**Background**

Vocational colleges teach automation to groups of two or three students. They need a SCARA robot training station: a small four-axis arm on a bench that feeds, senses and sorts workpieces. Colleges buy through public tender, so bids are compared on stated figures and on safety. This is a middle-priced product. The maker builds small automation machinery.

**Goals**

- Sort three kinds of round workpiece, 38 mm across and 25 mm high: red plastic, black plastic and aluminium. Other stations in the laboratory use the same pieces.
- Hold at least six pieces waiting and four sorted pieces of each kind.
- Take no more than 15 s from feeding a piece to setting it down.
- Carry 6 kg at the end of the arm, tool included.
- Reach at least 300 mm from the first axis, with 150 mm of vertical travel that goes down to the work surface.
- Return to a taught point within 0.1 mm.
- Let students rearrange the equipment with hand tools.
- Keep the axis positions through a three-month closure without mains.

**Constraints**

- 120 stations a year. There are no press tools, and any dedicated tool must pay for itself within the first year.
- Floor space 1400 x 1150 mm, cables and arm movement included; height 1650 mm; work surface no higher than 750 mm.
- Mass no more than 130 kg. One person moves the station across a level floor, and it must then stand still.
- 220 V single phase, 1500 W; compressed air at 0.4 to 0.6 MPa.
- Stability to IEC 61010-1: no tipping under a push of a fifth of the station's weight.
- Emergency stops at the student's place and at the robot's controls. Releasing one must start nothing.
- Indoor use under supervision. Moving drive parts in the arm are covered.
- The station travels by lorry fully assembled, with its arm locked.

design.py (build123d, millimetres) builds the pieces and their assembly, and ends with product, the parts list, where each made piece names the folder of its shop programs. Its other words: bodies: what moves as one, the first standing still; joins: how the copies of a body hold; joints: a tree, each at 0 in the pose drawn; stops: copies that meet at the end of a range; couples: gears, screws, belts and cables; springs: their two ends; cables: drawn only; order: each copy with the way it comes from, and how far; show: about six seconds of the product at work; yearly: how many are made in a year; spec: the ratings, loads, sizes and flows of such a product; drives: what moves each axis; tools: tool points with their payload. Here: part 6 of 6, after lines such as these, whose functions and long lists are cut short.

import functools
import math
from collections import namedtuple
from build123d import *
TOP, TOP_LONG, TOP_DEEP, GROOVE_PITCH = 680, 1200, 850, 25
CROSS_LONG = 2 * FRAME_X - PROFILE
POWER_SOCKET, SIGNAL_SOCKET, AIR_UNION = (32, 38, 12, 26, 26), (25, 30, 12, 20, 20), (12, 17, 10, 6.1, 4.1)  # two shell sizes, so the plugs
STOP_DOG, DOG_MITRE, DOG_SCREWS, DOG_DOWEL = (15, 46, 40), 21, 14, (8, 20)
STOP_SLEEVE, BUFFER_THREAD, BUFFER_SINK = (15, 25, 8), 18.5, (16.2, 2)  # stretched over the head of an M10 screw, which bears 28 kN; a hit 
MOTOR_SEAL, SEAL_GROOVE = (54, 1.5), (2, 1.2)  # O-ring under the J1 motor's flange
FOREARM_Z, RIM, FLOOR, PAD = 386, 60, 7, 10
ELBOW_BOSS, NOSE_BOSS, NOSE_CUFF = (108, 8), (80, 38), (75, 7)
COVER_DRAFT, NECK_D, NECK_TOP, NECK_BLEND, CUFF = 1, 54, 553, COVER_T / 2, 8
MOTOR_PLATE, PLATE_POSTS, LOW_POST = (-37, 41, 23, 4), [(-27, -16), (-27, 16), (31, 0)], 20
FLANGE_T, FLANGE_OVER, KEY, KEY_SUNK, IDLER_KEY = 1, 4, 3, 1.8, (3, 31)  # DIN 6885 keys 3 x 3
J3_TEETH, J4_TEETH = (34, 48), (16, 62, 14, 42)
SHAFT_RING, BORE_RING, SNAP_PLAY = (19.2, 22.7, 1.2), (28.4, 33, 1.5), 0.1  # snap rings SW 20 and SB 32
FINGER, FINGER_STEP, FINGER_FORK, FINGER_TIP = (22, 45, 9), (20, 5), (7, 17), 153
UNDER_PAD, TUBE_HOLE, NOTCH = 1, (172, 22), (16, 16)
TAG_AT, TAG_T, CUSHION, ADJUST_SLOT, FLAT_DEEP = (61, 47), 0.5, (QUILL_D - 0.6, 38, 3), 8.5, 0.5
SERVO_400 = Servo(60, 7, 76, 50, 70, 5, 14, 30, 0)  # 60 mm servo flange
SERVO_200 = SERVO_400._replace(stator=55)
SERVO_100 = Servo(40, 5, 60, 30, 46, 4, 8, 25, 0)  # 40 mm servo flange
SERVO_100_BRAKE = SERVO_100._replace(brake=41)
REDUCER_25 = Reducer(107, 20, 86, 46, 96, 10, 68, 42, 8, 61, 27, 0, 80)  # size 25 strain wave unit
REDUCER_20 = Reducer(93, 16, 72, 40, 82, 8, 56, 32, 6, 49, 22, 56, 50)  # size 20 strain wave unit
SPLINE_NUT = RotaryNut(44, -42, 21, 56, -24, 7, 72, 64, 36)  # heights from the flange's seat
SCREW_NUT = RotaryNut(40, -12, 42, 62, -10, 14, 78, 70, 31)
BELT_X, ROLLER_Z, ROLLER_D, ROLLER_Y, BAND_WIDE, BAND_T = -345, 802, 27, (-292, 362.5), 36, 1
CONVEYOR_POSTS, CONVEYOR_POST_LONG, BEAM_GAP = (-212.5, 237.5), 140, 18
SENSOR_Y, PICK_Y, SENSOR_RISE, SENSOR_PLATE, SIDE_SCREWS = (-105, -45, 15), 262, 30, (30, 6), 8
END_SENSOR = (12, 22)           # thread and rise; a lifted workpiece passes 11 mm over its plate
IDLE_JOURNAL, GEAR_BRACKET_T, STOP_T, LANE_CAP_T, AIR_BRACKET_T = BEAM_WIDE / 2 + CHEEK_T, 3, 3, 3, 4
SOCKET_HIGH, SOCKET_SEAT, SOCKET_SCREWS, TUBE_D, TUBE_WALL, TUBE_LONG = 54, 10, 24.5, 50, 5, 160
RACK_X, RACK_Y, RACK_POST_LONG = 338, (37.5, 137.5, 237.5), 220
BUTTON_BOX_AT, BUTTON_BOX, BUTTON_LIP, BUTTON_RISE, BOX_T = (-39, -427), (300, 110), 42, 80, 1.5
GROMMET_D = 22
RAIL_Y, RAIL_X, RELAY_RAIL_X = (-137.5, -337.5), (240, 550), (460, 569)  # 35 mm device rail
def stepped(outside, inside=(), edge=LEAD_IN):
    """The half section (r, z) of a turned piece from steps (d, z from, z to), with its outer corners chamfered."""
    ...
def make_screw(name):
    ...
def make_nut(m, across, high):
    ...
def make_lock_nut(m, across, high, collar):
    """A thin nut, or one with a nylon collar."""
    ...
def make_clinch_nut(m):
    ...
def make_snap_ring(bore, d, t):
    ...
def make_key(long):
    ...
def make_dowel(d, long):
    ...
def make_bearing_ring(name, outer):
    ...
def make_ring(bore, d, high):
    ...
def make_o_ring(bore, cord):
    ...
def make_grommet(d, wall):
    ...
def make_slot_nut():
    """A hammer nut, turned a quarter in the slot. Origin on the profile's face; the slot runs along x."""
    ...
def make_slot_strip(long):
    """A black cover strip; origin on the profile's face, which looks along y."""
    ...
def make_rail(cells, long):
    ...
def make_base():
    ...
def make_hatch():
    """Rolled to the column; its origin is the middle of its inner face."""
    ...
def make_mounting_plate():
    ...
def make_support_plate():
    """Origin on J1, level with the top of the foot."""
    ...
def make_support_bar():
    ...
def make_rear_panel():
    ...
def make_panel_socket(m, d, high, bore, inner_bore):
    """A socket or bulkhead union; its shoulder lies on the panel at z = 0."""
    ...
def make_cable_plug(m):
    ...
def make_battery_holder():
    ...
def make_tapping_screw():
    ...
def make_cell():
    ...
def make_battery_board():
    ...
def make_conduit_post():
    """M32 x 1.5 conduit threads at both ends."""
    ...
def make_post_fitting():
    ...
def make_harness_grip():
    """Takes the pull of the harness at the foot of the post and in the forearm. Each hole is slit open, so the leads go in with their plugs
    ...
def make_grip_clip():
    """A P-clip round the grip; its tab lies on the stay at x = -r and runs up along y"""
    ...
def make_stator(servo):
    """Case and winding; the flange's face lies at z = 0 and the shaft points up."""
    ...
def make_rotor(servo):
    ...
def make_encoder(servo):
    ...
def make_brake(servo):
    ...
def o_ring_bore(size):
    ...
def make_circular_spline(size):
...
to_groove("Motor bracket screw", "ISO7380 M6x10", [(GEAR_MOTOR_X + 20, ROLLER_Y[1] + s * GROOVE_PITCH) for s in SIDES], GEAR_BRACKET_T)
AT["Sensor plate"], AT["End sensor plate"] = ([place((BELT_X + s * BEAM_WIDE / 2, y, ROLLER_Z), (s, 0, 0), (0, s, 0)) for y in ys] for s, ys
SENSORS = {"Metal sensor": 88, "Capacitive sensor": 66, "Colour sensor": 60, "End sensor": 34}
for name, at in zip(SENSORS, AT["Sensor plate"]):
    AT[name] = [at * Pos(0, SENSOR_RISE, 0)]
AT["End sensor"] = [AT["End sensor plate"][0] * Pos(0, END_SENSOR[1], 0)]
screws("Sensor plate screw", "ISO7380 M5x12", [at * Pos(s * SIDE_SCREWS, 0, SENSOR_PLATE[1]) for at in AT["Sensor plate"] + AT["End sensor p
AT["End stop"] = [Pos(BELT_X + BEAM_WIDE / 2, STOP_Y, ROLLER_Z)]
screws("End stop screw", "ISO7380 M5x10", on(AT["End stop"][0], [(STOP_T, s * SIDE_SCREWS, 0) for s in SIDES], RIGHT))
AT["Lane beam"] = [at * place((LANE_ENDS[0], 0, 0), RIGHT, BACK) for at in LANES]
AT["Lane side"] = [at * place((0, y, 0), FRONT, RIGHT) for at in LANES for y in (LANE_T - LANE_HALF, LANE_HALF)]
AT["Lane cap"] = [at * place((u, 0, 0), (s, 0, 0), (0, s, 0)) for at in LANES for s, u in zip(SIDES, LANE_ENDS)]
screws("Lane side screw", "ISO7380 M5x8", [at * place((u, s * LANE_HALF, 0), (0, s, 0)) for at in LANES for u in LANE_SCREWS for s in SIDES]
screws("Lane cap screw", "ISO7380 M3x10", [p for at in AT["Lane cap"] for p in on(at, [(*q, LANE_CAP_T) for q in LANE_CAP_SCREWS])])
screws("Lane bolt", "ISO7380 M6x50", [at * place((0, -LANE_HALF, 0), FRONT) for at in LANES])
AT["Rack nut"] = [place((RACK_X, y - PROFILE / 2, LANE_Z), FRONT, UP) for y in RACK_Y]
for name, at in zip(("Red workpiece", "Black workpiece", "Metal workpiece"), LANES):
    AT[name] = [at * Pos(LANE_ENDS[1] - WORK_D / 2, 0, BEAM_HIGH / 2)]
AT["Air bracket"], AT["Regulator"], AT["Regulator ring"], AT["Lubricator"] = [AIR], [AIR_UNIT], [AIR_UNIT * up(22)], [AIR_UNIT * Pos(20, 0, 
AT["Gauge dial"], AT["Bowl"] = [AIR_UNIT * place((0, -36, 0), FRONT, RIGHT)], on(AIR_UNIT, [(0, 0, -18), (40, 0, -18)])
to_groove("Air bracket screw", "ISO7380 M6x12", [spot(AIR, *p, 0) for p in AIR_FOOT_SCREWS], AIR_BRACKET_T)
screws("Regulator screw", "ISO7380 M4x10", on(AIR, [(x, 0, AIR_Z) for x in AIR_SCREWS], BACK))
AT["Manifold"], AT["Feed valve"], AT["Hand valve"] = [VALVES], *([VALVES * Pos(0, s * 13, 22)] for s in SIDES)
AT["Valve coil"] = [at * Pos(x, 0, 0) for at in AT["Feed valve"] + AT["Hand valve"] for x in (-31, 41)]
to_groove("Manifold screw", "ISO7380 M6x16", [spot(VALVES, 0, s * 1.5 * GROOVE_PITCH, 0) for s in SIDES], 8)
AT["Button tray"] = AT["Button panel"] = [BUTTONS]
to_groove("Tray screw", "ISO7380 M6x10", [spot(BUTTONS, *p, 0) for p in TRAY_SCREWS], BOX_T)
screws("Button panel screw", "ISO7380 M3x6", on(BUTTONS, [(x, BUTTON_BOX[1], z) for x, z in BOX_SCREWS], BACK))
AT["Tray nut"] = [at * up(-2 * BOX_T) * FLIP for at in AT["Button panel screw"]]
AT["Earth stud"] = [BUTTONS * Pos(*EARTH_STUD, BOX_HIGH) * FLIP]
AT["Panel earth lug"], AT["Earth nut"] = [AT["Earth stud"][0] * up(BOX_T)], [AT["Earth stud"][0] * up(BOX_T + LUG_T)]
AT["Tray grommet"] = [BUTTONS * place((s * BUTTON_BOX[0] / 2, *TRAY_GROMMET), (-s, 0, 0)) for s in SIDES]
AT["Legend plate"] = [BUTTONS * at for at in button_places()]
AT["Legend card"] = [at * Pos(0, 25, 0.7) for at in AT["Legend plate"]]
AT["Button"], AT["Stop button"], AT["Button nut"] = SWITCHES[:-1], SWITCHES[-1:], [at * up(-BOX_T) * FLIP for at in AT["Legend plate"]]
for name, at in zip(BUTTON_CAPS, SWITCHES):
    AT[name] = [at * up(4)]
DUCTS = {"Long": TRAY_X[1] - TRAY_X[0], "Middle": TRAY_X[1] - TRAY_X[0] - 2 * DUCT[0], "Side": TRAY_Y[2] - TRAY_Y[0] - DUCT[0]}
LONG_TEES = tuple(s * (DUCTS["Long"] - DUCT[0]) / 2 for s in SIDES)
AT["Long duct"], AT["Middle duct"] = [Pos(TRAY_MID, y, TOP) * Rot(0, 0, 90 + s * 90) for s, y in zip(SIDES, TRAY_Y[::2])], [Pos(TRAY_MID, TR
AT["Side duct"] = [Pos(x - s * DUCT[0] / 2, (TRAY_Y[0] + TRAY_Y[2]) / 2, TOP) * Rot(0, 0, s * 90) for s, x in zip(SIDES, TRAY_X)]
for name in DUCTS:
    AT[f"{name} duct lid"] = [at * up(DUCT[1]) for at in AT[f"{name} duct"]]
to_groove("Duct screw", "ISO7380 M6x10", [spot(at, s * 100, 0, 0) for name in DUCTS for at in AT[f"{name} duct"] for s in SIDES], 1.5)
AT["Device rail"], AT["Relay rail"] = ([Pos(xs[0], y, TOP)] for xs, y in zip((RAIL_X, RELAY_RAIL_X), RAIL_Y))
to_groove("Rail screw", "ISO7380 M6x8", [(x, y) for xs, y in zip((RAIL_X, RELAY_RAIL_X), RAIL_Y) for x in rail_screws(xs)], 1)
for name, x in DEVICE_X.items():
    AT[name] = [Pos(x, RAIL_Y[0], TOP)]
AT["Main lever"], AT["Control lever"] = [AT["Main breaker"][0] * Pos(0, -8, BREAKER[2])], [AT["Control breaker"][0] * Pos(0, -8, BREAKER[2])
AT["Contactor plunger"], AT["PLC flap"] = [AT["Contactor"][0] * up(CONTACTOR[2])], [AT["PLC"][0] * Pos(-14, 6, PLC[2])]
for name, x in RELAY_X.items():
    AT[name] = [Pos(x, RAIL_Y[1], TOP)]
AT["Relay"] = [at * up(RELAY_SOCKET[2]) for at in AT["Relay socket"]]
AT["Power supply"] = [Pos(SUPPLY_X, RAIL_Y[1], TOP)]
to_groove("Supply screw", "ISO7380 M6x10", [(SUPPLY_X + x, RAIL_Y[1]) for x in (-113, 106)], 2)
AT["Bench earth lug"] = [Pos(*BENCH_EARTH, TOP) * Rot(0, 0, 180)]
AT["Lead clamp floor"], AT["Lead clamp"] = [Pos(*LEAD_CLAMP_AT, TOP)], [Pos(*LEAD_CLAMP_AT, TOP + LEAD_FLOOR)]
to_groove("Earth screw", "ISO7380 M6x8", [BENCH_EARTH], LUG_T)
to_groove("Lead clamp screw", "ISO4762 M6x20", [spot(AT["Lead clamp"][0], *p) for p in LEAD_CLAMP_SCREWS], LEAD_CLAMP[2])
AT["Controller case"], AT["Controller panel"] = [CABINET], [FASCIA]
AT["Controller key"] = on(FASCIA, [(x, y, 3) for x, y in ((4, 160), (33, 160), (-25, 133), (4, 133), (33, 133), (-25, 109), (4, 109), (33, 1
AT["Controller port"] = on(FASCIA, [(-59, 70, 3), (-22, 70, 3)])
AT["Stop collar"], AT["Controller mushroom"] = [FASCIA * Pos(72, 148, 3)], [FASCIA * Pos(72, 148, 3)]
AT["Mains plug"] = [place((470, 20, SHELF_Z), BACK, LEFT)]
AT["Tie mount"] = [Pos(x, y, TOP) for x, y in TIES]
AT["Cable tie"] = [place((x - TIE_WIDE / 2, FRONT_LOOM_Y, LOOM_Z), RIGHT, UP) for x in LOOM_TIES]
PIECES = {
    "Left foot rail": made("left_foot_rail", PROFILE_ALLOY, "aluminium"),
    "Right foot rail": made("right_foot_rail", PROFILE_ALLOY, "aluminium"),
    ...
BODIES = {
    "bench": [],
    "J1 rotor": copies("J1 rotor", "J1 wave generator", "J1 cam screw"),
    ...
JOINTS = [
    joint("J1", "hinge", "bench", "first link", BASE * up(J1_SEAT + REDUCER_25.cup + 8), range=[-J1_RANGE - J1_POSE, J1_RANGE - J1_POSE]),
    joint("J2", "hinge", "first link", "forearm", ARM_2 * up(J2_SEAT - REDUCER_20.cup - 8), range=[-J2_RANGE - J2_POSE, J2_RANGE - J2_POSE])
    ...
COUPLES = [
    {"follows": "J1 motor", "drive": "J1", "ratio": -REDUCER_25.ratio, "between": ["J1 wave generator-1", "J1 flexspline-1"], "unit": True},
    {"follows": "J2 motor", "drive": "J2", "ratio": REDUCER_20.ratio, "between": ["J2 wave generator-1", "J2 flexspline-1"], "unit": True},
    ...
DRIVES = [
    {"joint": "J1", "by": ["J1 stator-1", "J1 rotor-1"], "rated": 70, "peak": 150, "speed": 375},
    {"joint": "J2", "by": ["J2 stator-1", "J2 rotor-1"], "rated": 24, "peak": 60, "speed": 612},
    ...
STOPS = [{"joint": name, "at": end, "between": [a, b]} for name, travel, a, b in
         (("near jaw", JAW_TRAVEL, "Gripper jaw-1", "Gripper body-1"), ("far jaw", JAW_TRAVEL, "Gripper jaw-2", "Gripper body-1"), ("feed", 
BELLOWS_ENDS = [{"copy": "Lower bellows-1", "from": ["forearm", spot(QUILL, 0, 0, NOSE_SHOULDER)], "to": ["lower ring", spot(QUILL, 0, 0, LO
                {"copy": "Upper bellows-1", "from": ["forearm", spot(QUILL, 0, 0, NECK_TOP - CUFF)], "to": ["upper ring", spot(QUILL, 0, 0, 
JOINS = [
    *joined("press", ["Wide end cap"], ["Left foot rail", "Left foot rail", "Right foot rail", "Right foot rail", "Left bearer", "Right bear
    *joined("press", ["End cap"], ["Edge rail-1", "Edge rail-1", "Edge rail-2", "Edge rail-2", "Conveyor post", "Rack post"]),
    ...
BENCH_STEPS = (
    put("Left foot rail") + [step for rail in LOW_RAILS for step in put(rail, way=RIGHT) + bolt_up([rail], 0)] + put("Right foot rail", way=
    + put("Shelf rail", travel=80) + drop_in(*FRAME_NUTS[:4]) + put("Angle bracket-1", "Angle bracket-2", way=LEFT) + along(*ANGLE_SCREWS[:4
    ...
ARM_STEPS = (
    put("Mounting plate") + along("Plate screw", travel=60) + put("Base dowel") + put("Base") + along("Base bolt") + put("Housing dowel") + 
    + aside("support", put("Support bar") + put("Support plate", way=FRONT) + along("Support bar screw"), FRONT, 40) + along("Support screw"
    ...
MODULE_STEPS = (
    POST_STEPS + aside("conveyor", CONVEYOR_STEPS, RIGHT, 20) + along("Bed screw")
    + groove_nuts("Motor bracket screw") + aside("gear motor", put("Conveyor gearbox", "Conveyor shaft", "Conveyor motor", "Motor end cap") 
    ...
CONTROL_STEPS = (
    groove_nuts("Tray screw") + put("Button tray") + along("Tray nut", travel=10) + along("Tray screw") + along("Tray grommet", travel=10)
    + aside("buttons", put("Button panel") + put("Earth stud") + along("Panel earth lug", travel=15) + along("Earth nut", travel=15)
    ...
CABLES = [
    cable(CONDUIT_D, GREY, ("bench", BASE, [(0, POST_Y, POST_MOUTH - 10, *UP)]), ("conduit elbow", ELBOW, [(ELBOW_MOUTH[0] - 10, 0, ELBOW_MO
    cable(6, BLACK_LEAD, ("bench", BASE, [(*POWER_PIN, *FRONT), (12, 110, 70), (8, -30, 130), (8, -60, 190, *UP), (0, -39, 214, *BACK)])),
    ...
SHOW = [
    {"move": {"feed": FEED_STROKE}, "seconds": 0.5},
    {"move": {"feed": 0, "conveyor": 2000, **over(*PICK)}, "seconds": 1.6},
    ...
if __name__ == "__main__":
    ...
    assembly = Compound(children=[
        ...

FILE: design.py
        *[at * make_slot_strip(TOP_DEEP) for at in AT["Edge strip"]],  # Edge strip
        *[at * make_slot_strip(LEG_STRIP) for at in AT["Leg strip"]],  # Leg strip
        *[at * make_slot_strip(CROSS_LONG) for at in AT["Rail strip"]],  # Rail strip
        *[at * make_slot_nut() for at in AT["Frame nut"]],  # Frame nut
        *[at * make_slot_nut() for at in AT["Groove nut"]],  # Groove nut
        *[at * make_slot_nut() for at in AT["Rack nut"]],  # Rack nut
        *[at * make_mounting_plate() for at in AT["Mounting plate"]],  # Mounting plate
        *[at * make_dowel(6, 16) for at in AT["Base dowel"]],  # Base dowel

        *[at * make_base() for at in AT["Base"]],  # Base
        *[at * make_support_plate() for at in AT["Support plate"]],  # Support plate
        *[at * make_support_bar() for at in AT["Support bar"]],  # Support bar
        *[at * make_hatch() for at in AT["Hatch"]],  # Hatch
        *[at * make_rear_panel() for at in AT["Rear panel"]],  # Rear panel
        *[at * make_panel_socket(*POWER_SOCKET) for at in AT["Power socket"]],  # Power socket
        *[at * make_nut(32, 36, 4) for at in AT["Power socket nut"]],  # Power socket nut
        *[at * make_cable_plug(POWER_SOCKET[0]) for at in AT["Power plug"]],  # Power plug
        *[at * make_panel_socket(*SIGNAL_SOCKET) for at in AT["Panel socket"]],  # Panel socket
        *[at * make_nut(25, 29, 4) for at in AT["Socket nut"]],  # Socket nut
        *[at * make_cable_plug(SIGNAL_SOCKET[0]) for at in AT["Cable plug"]],  # Cable plug
        *[at * make_panel_socket(*AIR_UNION) for at in AT["Air union"]],  # Air union
        *[at * make_nut(12, 15, 3) for at in AT["Union nut"]],  # Union nut
        *[at * make_battery_holder() for at in AT["Battery holder"]],  # Battery holder
        *[at * make_cell() for at in AT["Encoder cell"]],  # Encoder cell
        *[at * make_battery_board() for at in AT["Battery board"]],  # Battery board
        *[at * make_tapping_screw() for at in AT["Holder screw"]],  # Holder screw
        *[at * make_tapping_screw() for at in AT["Board screw"]],  # Board screw
        *[at * make_conduit_post() for at in AT["Conduit post"]],  # Conduit post
        *[at * make_post_fitting() for at in AT["Post fitting"]],  # Post fitting
        *[at * make_harness_grip() for at in AT["Harness grip"]],  # Harness grip
        *[at * make_grip_clip() for at in AT["Grip clip"]],  # Grip clip
        *[at * make_gear_housing() for at in AT["Gear housing"]],  # Gear housing
        *[at * make_dowel(5, 14) for at in AT["Housing dowel"]],  # Housing dowel
        *[at * make_o_ring(*MOTOR_SEAL) for at in AT["J1 motor seal"]],  # J1 motor seal
        *[at * make_ring(*STOP_SLEEVE) for at in AT["Stop sleeve"]],  # Stop sleeve
        *[at * make_stator(SERVO_400) for at in AT["J1 stator"]],  # J1 stator
        *[at * make_rotor(SERVO_400) for at in AT["J1 rotor"]],  # J1 rotor
        *[at * make_encoder(SERVO_400) for at in AT["J1 encoder"]],  # J1 encoder
        *[at * make_circular_spline(REDUCER_25) for at in AT["J1 circular spline"]],  # J1 circular spline
        *[at * make_cross_rollers(REDUCER_25) for at in AT["J1 cross rollers"]],  # J1 cross rollers
        *[at * make_flexspline(REDUCER_25) for at in AT["J1 flexspline"]],  # J1 flexspline
        *[at * make_wave_generator(REDUCER_25) for at in AT["J1 wave generator"]],  # J1 wave generator
        *[at * make_ring(REDUCER_25.hub, REDUCER_25.hub + 9, 3) for at in AT["J1 shaft seal"]],  # J1 shaft seal
        *[at * make_o_ring(o_ring_bore(REDUCER_25), 2) for at in AT["J1 O-ring"]],  # J1 O-ring
        *[at * make_first_link() for at in AT["First link"]],  # First link
        *[at * make_link_cap(0) for at in AT["Shoulder cap"]],  # Shoulder cap
        *[at * make_link_cap(1) for at in AT["Elbow cap"]],  # Elbow cap
        *[at * make_stop_dog() for at in AT["Stop dog"]],  # Stop dog
        *[at * make_dowel(*DOG_DOWEL) for at in AT["Dog dowel"]],  # Dog dowel
        *[at * make_forearm_frame() for at in AT["Forearm frame"]],  # Forearm frame
        *[at * make_stator(SERVO_200) for at in AT["J2 stator"]],  # J2 stator
        *[at * make_rotor(SERVO_200) for at in AT["J2 rotor"]],  # J2 rotor
        *[at * make_encoder(SERVO_200) for at in AT["J2 encoder"]],  # J2 encoder
        *[at * make_circular_spline(REDUCER_20) for at in AT["J2 circular spline"]],  # J2 circular spline
        *[at * make_cross_rollers(REDUCER_20) for at in AT["J2 cross rollers"]],  # J2 cross rollers
        *[at * make_flexspline(REDUCER_20) for at in AT["J2 flexspline"]],  # J2 flexspline
        *[at * make_wave_generator(REDUCER_20) for at in AT["J2 wave generator"]],  # J2 wave generator
        *[at * make_ring(REDUCER_20.hub, REDUCER_20.hub + 9, 3) for at in AT["J2 shaft seal"]],  # J2 shaft seal
        *[at * make_o_ring(o_ring_bore(REDUCER_20), 2) for at in AT["J2 O-ring"]],  # J2 O-ring
        *[at * make_forearm_cover() for at in AT["Forearm cover"]],  # Forearm cover
        *[at * make_conduit_stay() for at in AT["Conduit stay"]],  # Conduit stay
        *[at * make_clinch_nut(4) for at in AT["Stay nut"]],  # Stay nut
        *[at * make_conduit_plate() for at in AT["Conduit plate"]],  # Conduit plate
        *[at * make_rear_lid() for at in AT["Rear lid"]],  # Rear lid
        *[at * make_hand_socket() for at in AT["Hand socket"]],  # Hand socket
        *[at * make_lock_nut(3, 5.5, 2.4, 1.6) for at in AT["Hand socket nut"]],  # Hand socket nut
        *[at * make_lock_nut(5, 8, 4.7, 1.5) for at in AT["Bracket nut"]],  # Bracket nut
        *[at * make_transport_bracket() for at in AT["Transport bracket"]],  # Transport bracket
        *[at * make_grommet(14, FLOOR + UNDER_PAD) for at in AT["Floor grommet"]],  # Floor grommet
        *[at * make_conduit_swivel() for at in AT["Conduit swivel"]],  # Conduit swivel
        *[at * make_conduit_elbow() for at in AT["Conduit elbow"]],  # Conduit elbow
        *[at * make_belt(TAG_AT[0], 36.2, 3, 0.8, 0.8) for at in AT["Tag string"]],  # Tag string
        *[at * make_tag() for at in AT["Tag"]],  # Tag
        *[at * make_hex_post(RIM - PAD) for at in AT["Tall post"]],  # Tall post
        *[at * make_hex_post(LOW_POST) for at in AT["Short post"]],  # Short post
        *[at * make_motor_plate() for at in AT["Motor plate"]],  # Motor plate
        *[at * make_stator(SERVO_100_BRAKE) for at in AT["J3 stator"]],  # J3 stator
        *[at * make_rotor(SERVO_100_BRAKE) for at in AT["J3 rotor"]],  # J3 rotor
        *[at * make_brake(SERVO_100_BRAKE) for at in AT["J3 brake"]],  # J3 brake
        *[at * make_encoder(SERVO_100_BRAKE) for at in AT["J3 encoder"]],  # J3 encoder
        *[at * make_stator(SERVO_100) for at in AT["J4 stator"]],  # J4 stator
        *[at * make_rotor(SERVO_100) for at in AT["J4 rotor"]],  # J4 rotor
        *[at * make_encoder(SERVO_100) for at in AT["J4 encoder"]],  # J4 encoder
        *[at * make_motor_pulley(J3_TEETH[0], True) for at in AT["J3 motor pulley"]],  # J3 motor pulley
        *[at * make_motor_pulley(J4_TEETH[0]) for at in AT["J4 motor pulley"]],  # J4 motor pulley
        *[at * make_idler_pinion() for at in AT["Idler pinion"]],  # Idler pinion
        *[at * make_key(IDLER_KEY[1] - IDLER_KEY[0]) for at in AT["Idler key"]],  # Idler key
        *[at * make_ring(*IDLER_SPACER) for at in AT["Idler spacer"]],  # Idler spacer
        *[at * make_idler_pulley() for at in AT["Idler pulley"]],  # Idler pulley
        *[at * make_idler_shaft() for at in AT["Idler shaft"]],  # Idler shaft
        *[at * make_idler_housing() for at in AT["Idler housing"]],  # Idler housing
        *[at * make_bearing_ring("6800", True) for at in AT["Idler bearing outer"]],  # Idler bearing outer
        *[at * make_bearing_ring("6800", False) for at in AT["Idler bearing inner"]],  # Idler bearing inner
        *[at * make_nut_housing() for at in AT["Nut housing"]],  # Nut housing
        *[at * make_dowel(4, 16) for at in AT["Ledge dowel"]],  # Ledge dowel
        *[at * make_rotary_nut(SPLINE_NUT, True) for at in AT["Spline nut"]],  # Spline nut
        *[at * make_nut_ring(SPLINE_NUT, 0) for at in AT["Spline nut ring"]],  # Spline nut ring
        *[at * make_ball_row(SPLINE_NUT) for at in AT["Spline nut balls"]],  # Spline nut balls
        *[at * make_ball_row(SCREW_NUT) for at in AT["Screw nut balls"]],  # Screw nut balls
        *[at * make_rotary_nut(SCREW_NUT, False) for at in AT["Screw nut"]],  # Screw nut
        *[at * make_nut_ring(SCREW_NUT, 30) for at in AT["Screw nut ring"]],  # Screw nut ring
        *[at * make_quill() for at in AT["Quill"]],  # Quill
        *[at * make_roll_pulley() for at in AT["Roll pulley"]],  # Roll pulley
        *[at * make_lift_pulley() for at in AT["Lift pulley"]],  # Lift pulley
        *[at * make_toothed_belt("Lift belt") for at in AT["Lift belt"]],  # Lift belt
        *[at * make_toothed_belt("First roll belt") for at in AT["First roll belt"]],  # First roll belt
        *[at * make_toothed_belt("Second roll belt") for at in AT["Second roll belt"]],  # Second roll belt
        *[at * make_stroke_collar() for at in AT["Stroke collar"]],  # Stroke collar
        *[at * make_ring(*CUSHION) for at in AT["Stroke cushion"]],  # Stroke cushion
        *[at * make_bellows_ring() for at in AT["Bellows ring"]],  # Bellows ring
        *[at * make_turned(RING_CAP) for at in AT["Ring cap"]],  # Ring cap
        *[at * make_bearing_ring("6804", True) for at in AT["Ring bearing outer"]],  # Ring bearing outer
        *[at * make_bearing_ring("6804", False) for at in AT["Ring bearing inner"]],  # Ring bearing inner
        *[at * make_snap_ring(*SHAFT_RING) for at in AT["Shaft snap ring"]],  # Shaft snap ring
        *[at * make_snap_ring(*BORE_RING) for at in AT["Bore snap ring"]],  # Bore snap ring
        *[at * make_bellows(LOWER_BELLOWS, *NOSE_CUFF) for at in AT["Lower bellows"]],  # Lower bellows
        *[at * make_bellows_cuff() for at in AT["Lower cuff"]],  # Lower cuff
        *[at * make_bellows(UPPER_BELLOWS, NECK_D, CUFF) for at in AT["Upper bellows"]],  # Upper bellows
        *[at * make_bellows_cuff() for at in AT["Upper cuff"]],  # Upper cuff
        *[at * make_band_clamp(NECK_D + 3) for at in AT["Band clamp"]],  # Band clamp
        *[at * make_band_clamp(NOSE_CUFF[0] + 3) for at in AT["Nose clamp"]],  # Nose clamp
        *[at * make_hand_adapter() for at in AT["Hand adapter"]],  # Hand adapter
        *[at * make_gripper_body() for at in AT["Gripper body"]],  # Gripper body
        *[at * make_gripper_jaw() for at in AT["Gripper jaw"]],  # Gripper jaw
        *[at * make_finger() for at in AT["Finger"]],  # Finger
        *[at * make_air_elbow() for at in AT["Hand elbow"]],  # Hand elbow
        *[at * make_post_foot() for at in AT["Post foot"]],  # Post foot
        *[at * make_dowel(8, 14) for at in AT["Post pin"]],  # Post pin
        *[at * make_rail(1, FEEDER_POST_LONG) for at in AT["Feeder post"]],  # Feeder post
        *[at * make_post(CONVEYOR_POST_LONG, True) for at in AT["Conveyor post"]],  # Conveyor post
        *[at * make_post(RACK_POST_LONG) for at in AT["Rack post"]],  # Rack post
        *[at * make_feeder_bed() for at in AT["Feeder bed"]],  # Feeder bed
        *[at * make_magazine_socket() for at in AT["Magazine socket"]],  # Magazine socket
        *[at * make_magazine_sensor() for at in AT["Magazine sensor"]],  # Magazine sensor
        *[at * make_ring(TUBE_D - 2 * TUBE_WALL, TUBE_D, TUBE_LONG) for at in AT["Magazine tube"]],  # Magazine tube
        *[at * make_turned(tuple(MAGAZINE_RING)) for at in AT["Magazine ring"]],  # Magazine ring
        *[at * make_cylinder_mount() for at in AT["Cylinder mount"]],  # Cylinder mount
        *[at * make_cylinder_barrel() for at in AT["Cylinder barrel"]],  # Cylinder barrel
        *[at * make_piston_rod() for at in AT["Piston rod"]],  # Piston rod
        *[at * make_lock_nut(6, 10, 3, 0) for at in AT["Rod nut"]],  # Rod nut
        *[at * make_pusher() for at in AT["Pusher"]],  # Pusher

        *[at * make_air_elbow() for at in AT["Cylinder elbow"]],  # Cylinder elbow
        *[at * make_reed_switch() for at in AT["Reed switch"]],  # Reed switch
        *[at * make_conveyor_bed() for at in AT["Conveyor bed"]],  # Conveyor bed
        *[at * make_turned(tuple(roller_profile(IDLE_JOURNAL))) for at in AT["Idle roller"]],  # Idle roller
        *[at * make_drive_roller() for at in AT["Drive roller"]],  # Drive roller
        *[at * make_cheek() for at in AT["Cheek"]],  # Cheek
        *[at * make_bearing_ring("688", True) for at in AT["Roller bearing outer"]],  # Roller bearing outer
        *[at * make_bearing_ring("688", False) for at in AT["Roller bearing inner"]],  # Roller bearing inner
        *[at * make_belt(ROLLER_Y[1] - ROLLER_Y[0], ROLLER_D, ROLLER_D, BAND_WIDE, BAND_T) for at in AT["Conveyor belt"]],  # Conveyor belt
        *[at * make_conveyor_gearbox() for at in AT["Conveyor gearbox"]],  # Conveyor gearbox
        *[at * make_turned(tuple(stepped([(52, 0, 70)], edge=1))) for at in AT["Conveyor motor"]],  # Conveyor motor
        *[at * make_turned(tuple(stepped([(52, 0, 18), (20, 18, 24)], edge=2))) for at in AT["Motor end cap"]],  # Motor end cap
        *[at * make_conveyor_shaft() for at in AT["Conveyor shaft"]],  # Conveyor shaft
        *[at * make_coupling() for at in AT["Coupling"]],  # Coupling
        *[at * make_gear_motor_bracket() for at in AT["Gear motor bracket"]],  # Gear motor bracket
        *[at * make_sensor_plate(18, SENSOR_RISE) for at in AT["Sensor plate"]],  # Sensor plate
        *[at * make_sensor_plate(*END_SENSOR) for at in AT["End sensor plate"]],  # End sensor plate
        *[at * make_sensor(SENSORS["Metal sensor"]) for at in AT["Metal sensor"]],  # Metal sensor
        *[at * make_sensor(SENSORS["Capacitive sensor"]) for at in AT["Capacitive sensor"]],  # Capacitive sensor
        *[at * make_sensor(SENSORS["Colour sensor"]) for at in AT["Colour sensor"]],  # Colour sensor
        *[at * make_sensor(SENSORS["End sensor"], END_SENSOR[0]) for at in AT["End sensor"]],  # End sensor
        *[at * make_end_stop() for at in AT["End stop"]],  # End stop
        *[at * make_lane_beam() for at in AT["Lane beam"]],  # Lane beam
        *[at * make_lane_side() for at in AT["Lane side"]],  # Lane side
        *[at * make_lane_cap() for at in AT["Lane cap"]],  # Lane cap
        *[at * make_workpiece() for at in AT["Red workpiece"]],  # Red workpiece
        *[at * make_workpiece() for at in AT["Black workpiece"]],  # Black workpiece
        *[at * make_workpiece() for at in AT["Metal workpiece"]],  # Metal workpiece
        *[at * make_air_bracket() for at in AT["Air bracket"]],  # Air bracket
        *[at * make_regulator() for at in AT["Regulator"]],  # Regulator
        *[at * make_ring(26, 40, 7) for at in AT["Regulator ring"]],  # Regulator ring
        *[at * make_gauge_dial() for at in AT["Gauge dial"]],  # Gauge dial
        *[at * make_lubricator() for at in AT["Lubricator"]],  # Lubricator
        *[at * make_turned(BOWL) for at in AT["Bowl"]],  # Bowl
        *[at * make_manifold() for at in AT["Manifold"]],  # Manifold
        *[at * make_valve(4) for at in AT["Feed valve"]],  # Feed valve
        *[at * make_valve(6) for at in AT["Hand valve"]],  # Hand valve
        *[at * make_box(22, 20, 32, 3) for at in AT["Valve coil"]],  # Valve coil
        *[at * make_button_tray() for at in AT["Button tray"]],  # Button tray
        *[at * make_button_panel() for at in AT["Button panel"]],  # Button panel
        *[at * make_clinch_nut(3) for at in AT["Tray nut"]],  # Tray nut
        *[at * make_dowel(4, 10) for at in AT["Earth stud"]],  # Earth stud
        *[at * make_lock_nut(4, 7, 3.2, 1.8) for at in AT["Earth nut"]],  # Earth nut
        *[at * make_earth_lug(4) for at in AT["Panel earth lug"]],  # Panel earth lug
        *[at * make_earth_lug(6) for at in AT["Bench earth lug"]],  # Bench earth lug
        *[at * make_lead_clamp() for at in AT["Lead clamp"]],  # Lead clamp
        *[at * make_lead_clamp_floor() for at in AT["Lead clamp floor"]],  # Lead clamp floor
        *[at * make_grommet(GROMMET_D, BOX_T) for at in AT["Tray grommet"]],  # Tray grommet
        *[at * make_legend_plate() for at in AT["Legend plate"]],  # Legend plate
        *[at * make_box(26, 12, 0.8, 0.5) for at in AT["Legend card"]],  # Legend card
        *[at * make_button() for at in AT["Button"]],  # Button
        *[at * make_button() for at in AT["Stop button"]],  # Stop button
        *[at * make_nut(22, 26, 4) for at in AT["Button nut"]],  # Button nut
        *[at * make_turned(BUTTON_CAP) for at in AT["Green cap"]],  # Green cap
        *[at * make_turned(BUTTON_CAP) for at in AT["Red cap"]],  # Red cap
        *[at * make_turned(BUTTON_CAP) for at in AT["White cap"]],  # White cap
        *[at * make_turned(BUTTON_CAP) for at in AT["Yellow cap"]],  # Yellow cap
        *[at * make_turned(MUSHROOM) for at in AT["Stop mushroom"]],  # Stop mushroom
        *[at * make_duct(DUCTS["Long"], LONG_TEES) for at in AT["Long duct"]],  # Long duct
        *[at * make_duct(DUCTS["Middle"]) for at in AT["Middle duct"]],  # Middle duct
        *[at * make_duct(DUCTS["Side"], (0,)) for at in AT["Side duct"]],  # Side duct
        *[at * make_duct_lid(DUCTS["Long"]) for at in AT["Long duct lid"]],  # Long duct lid
        *[at * make_duct_lid(DUCTS["Middle"]) for at in AT["Middle duct lid"]],  # Middle duct lid
        *[at * make_duct_lid(DUCTS["Side"]) for at in AT["Side duct lid"]],  # Side duct lid
        *[at * make_device_rail(RAIL_X) for at in AT["Device rail"]],  # Device rail
        *[at * make_device_rail(RELAY_RAIL_X) for at in AT["Relay rail"]],  # Relay rail
        *[at * make_device(*BREAKER) for at in AT["Main breaker"]],  # Main breaker
        *[at * make_box(32, 12, 8) for at in AT["Main lever"]],  # Main lever
        *[at * make_device(*CONTACTOR) for at in AT["Contactor"]],  # Contactor
        *[at * make_box(9, 18, 3) for at in AT["Contactor plunger"]],  # Contactor plunger
        *[at * make_device(*SMALL_BREAKER) for at in AT["Control breaker"]],  # Control breaker
        *[at * make_box(13, 12, 8) for at in AT["Control lever"]],  # Control lever
        *[at * make_device(*PLC) for at in AT["PLC"]],  # PLC
        *[at * make_box(68, 42, 2) for at in AT["PLC flap"]],  # PLC flap
        *[at * make_device(*TERMINALS) for at in AT["Terminal block"]],  # Terminal block
        *[at * make_device(*RELAY_SOCKET) for at in AT["Relay socket"]],  # Relay socket
        *[at * make_box(22, 28, 35) for at in AT["Relay"]],  # Relay
        *[at * make_device(*SAFETY_RELAY) for at in AT["Safety relay"]],  # Safety relay
        *[at * make_device(*LINK_TERMINALS) for at in AT["Link terminals"]],  # Link terminals
        *[at * make_power_supply() for at in AT["Power supply"]],  # Power supply
        *[at * make_controller_case() for at in AT["Controller case"]],  # Controller case
        *[at * make_controller_panel() for at in AT["Controller panel"]],  # Controller panel
        *[at * make_box(21, 17, 2, 3) for at in AT["Controller key"]],  # Controller key
        *[at * make_box(31, 26, 7, 3) for at in AT["Controller port"]],  # Controller port
        *[at * make_ring(23, 46, 9) for at in AT["Stop collar"]],  # Stop collar
        *[at * make_turned(MUSHROOM) for at in AT["Controller mushroom"]],  # Controller mushroom
        *[at * make_mains_plug() for at in AT["Mains plug"]],  # Mains plug
        *[at * make_tie_mount() for at in AT["Tie mount"]],  # Tie mount
        *[at * make_cable_tie() for at in AT["Cable tie"]],  # Cable tie
        *[at * make_screw(SCREWS["Leg bolt"]) for at in AT["Leg bolt"]],  # Leg bolt
        *[at * make_screw(SCREWS["Rail bolt"]) for at in AT["Rail bolt"]],  # Rail bolt
        *[at * make_screw(SCREWS["Plank screw"]) for at in AT["Plank screw"]],  # Plank screw
        *[at * make_screw(SCREWS["Apron screw"]) for at in AT["Apron screw"]],  # Apron screw
        *[at * make_screw(SCREWS["Shelf screw"]) for at in AT["Shelf screw"]],  # Shelf screw
        *[at * make_screw(SCREWS["Angle screw"]) for at in AT["Angle screw"]],  # Angle screw
        *[at * make_screw(SCREWS["Plate screw"]) for at in AT["Plate screw"]],  # Plate screw
        *[at * make_screw(SCREWS["Base bolt"]) for at in AT["Base bolt"]],  # Base bolt
        *[at * make_screw(SCREWS["Support screw"]) for at in AT["Support screw"]],  # Support screw
        *[at * make_screw(SCREWS["Support bar screw"]) for at in AT["Support bar screw"]],  # Support bar screw
        *[at * make_screw(SCREWS["Hatch screw"]) for at in AT["Hatch screw"]],  # Hatch screw
        *[at * make_screw(SCREWS["Panel screw"]) for at in AT["Panel screw"]],  # Panel screw
        *[at * make_screw(SCREWS["Housing bolt"]) for at in AT["Housing bolt"]],  # Housing bolt
        *[at * make_screw(SCREWS["Cap screw"]) for at in AT["Cap screw"]],  # Cap screw
        *[at * make_screw(SCREWS["Dog screw"]) for at in AT["Dog screw"]],  # Dog screw
        *[at * make_screw(SCREWS["Buffer screw"]) for at in AT["Buffer screw"]],  # Buffer screw
        *[at * make_screw(SCREWS["Stay screw"]) for at in AT["Stay screw"]],  # Stay screw
        *[at * make_screw(SCREWS["Roof screw"]) for at in AT["Roof screw"]],  # Roof screw
        *[at * make_screw(SCREWS["Clip screw"]) for at in AT["Clip screw"]],  # Clip screw
        *[at * make_screw(SCREWS["Cover screw"]) for at in AT["Cover screw"]],  # Cover screw
        *[at * make_screw(SCREWS["Side screw"]) for at in AT["Side screw"]],  # Side screw
        *[at * make_screw(SCREWS["Lid screw"]) for at in AT["Lid screw"]],  # Lid screw
        *[at * make_screw(SCREWS["Hand socket screw"]) for at in AT["Hand socket screw"]],  # Hand socket screw
        *[at * make_screw(SCREWS["Bracket screw"]) for at in AT["Bracket screw"]],  # Bracket screw
        *[at * make_screw(SCREWS["Bracket bolt"]) for at in AT["Bracket bolt"]],  # Bracket bolt
        *[at * make_screw(SCREWS["Motor plate screw"]) for at in AT["Motor plate screw"]],  # Motor plate screw
        *[at * make_screw(SCREWS["Idler screw"]) for at in AT["Idler screw"]],  # Idler screw
        *[at * make_screw(SCREWS["Pulley set screw"]) for at in AT["Pulley set screw"]],  # Pulley set screw
        *[at * make_screw(SCREWS["Pinion set screw"]) for at in AT["Pinion set screw"]],  # Pinion set screw
        *[at * make_screw(SCREWS["Nut housing screw"]) for at in AT["Nut housing screw"]],  # Nut housing screw
        *[at * make_screw(SCREWS["Spline ring screw"]) for at in AT["Spline ring screw"]],  # Spline ring screw

        *[at * make_screw(SCREWS["Screw ring screw"]) for at in AT["Screw ring screw"]],  # Screw ring screw
        *[at * make_screw(SCREWS["Roll pulley screw"]) for at in AT["Roll pulley screw"]],  # Roll pulley screw
        *[at * make_screw(SCREWS["Lift pulley screw"]) for at in AT["Lift pulley screw"]],  # Lift pulley screw
        *[at * make_screw(SCREWS["Collar screw"]) for at in AT["Collar screw"]],  # Collar screw
        *[at * make_screw(SCREWS["Adapter set screw"]) for at in AT["Adapter set screw"]],  # Adapter set screw
        *[at * make_screw(SCREWS["Gripper screw"]) for at in AT["Gripper screw"]],  # Gripper screw
        *[at * make_screw(SCREWS["Finger screw"]) for at in AT["Finger screw"]],  # Finger screw
        *[at * make_screw(SCREWS["Post screw"]) for at in AT["Post screw"]],  # Post screw
        *[at * make_screw(SCREWS["Foot screw"]) for at in AT["Foot screw"]],  # Foot screw
        *[at * make_screw(SCREWS["Feeder bed screw"]) for at in AT["Feeder bed screw"]],  # Feeder bed screw
        *[at * make_screw(SCREWS["Socket screw"]) for at in AT["Socket screw"]],  # Socket screw
        *[at * make_screw(SCREWS["Mount screw"]) for at in AT["Mount screw"]],  # Mount screw
        *[at * make_screw(SCREWS["Bed screw"]) for at in AT["Bed screw"]],  # Bed screw
        *[at * make_screw(SCREWS["Cheek screw"]) for at in AT["Cheek screw"]],  # Cheek screw
        *[at * make_screw(SCREWS["Coupling screw"]) for at in AT["Coupling screw"]],  # Coupling screw
        *[at * make_screw(SCREWS["Gear motor screw"]) for at in AT["Gear motor screw"]],  # Gear motor screw
        *[at * make_screw(SCREWS["Motor bracket screw"]) for at in AT["Motor bracket screw"]],  # Motor bracket screw
        *[at * make_screw(SCREWS["Sensor plate screw"]) for at in AT["Sensor plate screw"]],  # Sensor plate screw
        *[at * make_screw(SCREWS["End stop screw"]) for at in AT["End stop screw"]],  # End stop screw
        *[at * make_screw(SCREWS["Lane side screw"]) for at in AT["Lane side screw"]],  # Lane side screw
        *[at * make_screw(SCREWS["Lane cap screw"]) for at in AT["Lane cap screw"]],  # Lane cap screw
        *[at * make_screw(SCREWS["Lane bolt"]) for at in AT["Lane bolt"]],  # Lane bolt
        *[at * make_screw(SCREWS["Air bracket screw"]) for at in AT["Air bracket screw"]],  # Air bracket screw
        *[at * make_screw(SCREWS["Regulator screw"]) for at in AT["Regulator screw"]],  # Regulator screw
        *[at * make_screw(SCREWS["Manifold screw"]) for at in AT["Manifold screw"]],  # Manifold screw
        *[at * make_screw(SCREWS["Tray screw"]) for at in AT["Tray screw"]],  # Tray screw
        *[at * make_screw(SCREWS["Button panel screw"]) for at in AT["Button panel screw"]],  # Button panel screw
        *[at * make_screw(SCREWS["Duct screw"]) for at in AT["Duct screw"]],  # Duct screw
        *[at * make_screw(SCREWS["Rail screw"]) for at in AT["Rail screw"]],  # Rail screw
        *[at * make_screw(SCREWS["Supply screw"]) for at in AT["Supply screw"]],  # Supply screw
        *[at * make_screw(SCREWS["Earth screw"]) for at in AT["Earth screw"]],  # Earth screw
        *[at * make_screw(SCREWS["Lead clamp screw"]) for at in AT["Lead clamp screw"]],  # Lead clamp screw
        *[at * make_screw(SCREWS["J1 motor screw"]) for at in AT["J1 motor screw"]],  # J1 motor screw
        *[at * make_screw(SCREWS["J2 motor screw"]) for at in AT["J2 motor screw"]],  # J2 motor screw
        *[at * make_screw(SCREWS["J3 motor screw"]) for at in AT["J3 motor screw"]],  # J3 motor screw
        *[at * make_screw(SCREWS["J4 motor screw"]) for at in AT["J4 motor screw"]],  # J4 motor screw
        *[at * make_screw(SCREWS["J1 cam screw"]) for at in AT["J1 cam screw"]],  # J1 cam screw
        *[at * make_screw(SCREWS["J1 reducer screw"]) for at in AT["J1 reducer screw"]],  # J1 reducer screw
        *[at * make_screw(SCREWS["J1 output bolt"]) for at in AT["J1 output bolt"]],  # J1 output bolt
        *[at * make_screw(SCREWS["J2 cam screw"]) for at in AT["J2 cam screw"]],  # J2 cam screw
        *[at * make_screw(SCREWS["J2 reducer screw"]) for at in AT["J2 reducer screw"]],  # J2 reducer screw
        *[at * make_screw(SCREWS["J2 output bolt"]) for at in AT["J2 output bolt"]],  # J2 output bolt
    ])

product = {
    "name": "SCARA robot training station",
    "yearly": 120,
    "pieces": PIECES,
    "bodies": BODIES,
    "joins": JOINS,
    "joints": JOINTS,
    "stops": STOPS,
    "couples": COUPLES,
    "springs": BELLOWS_ENDS,
    "drives": DRIVES,
    "tools": [{"on": "Hand adapter-1", "at": spot(QUILL, 0, 0, FINGER_TIP + 8), "payload_kg": 6}],
    "cables": CABLES,
    "order": BENCH_STEPS + ARM_STEPS + MODULE_STEPS + CONTROL_STEPS,
    "show": SHOW,
    "spec": {"grams": 110000, "size": [1260, 950, 1462], "volts": 220, "watts": 1500},
}
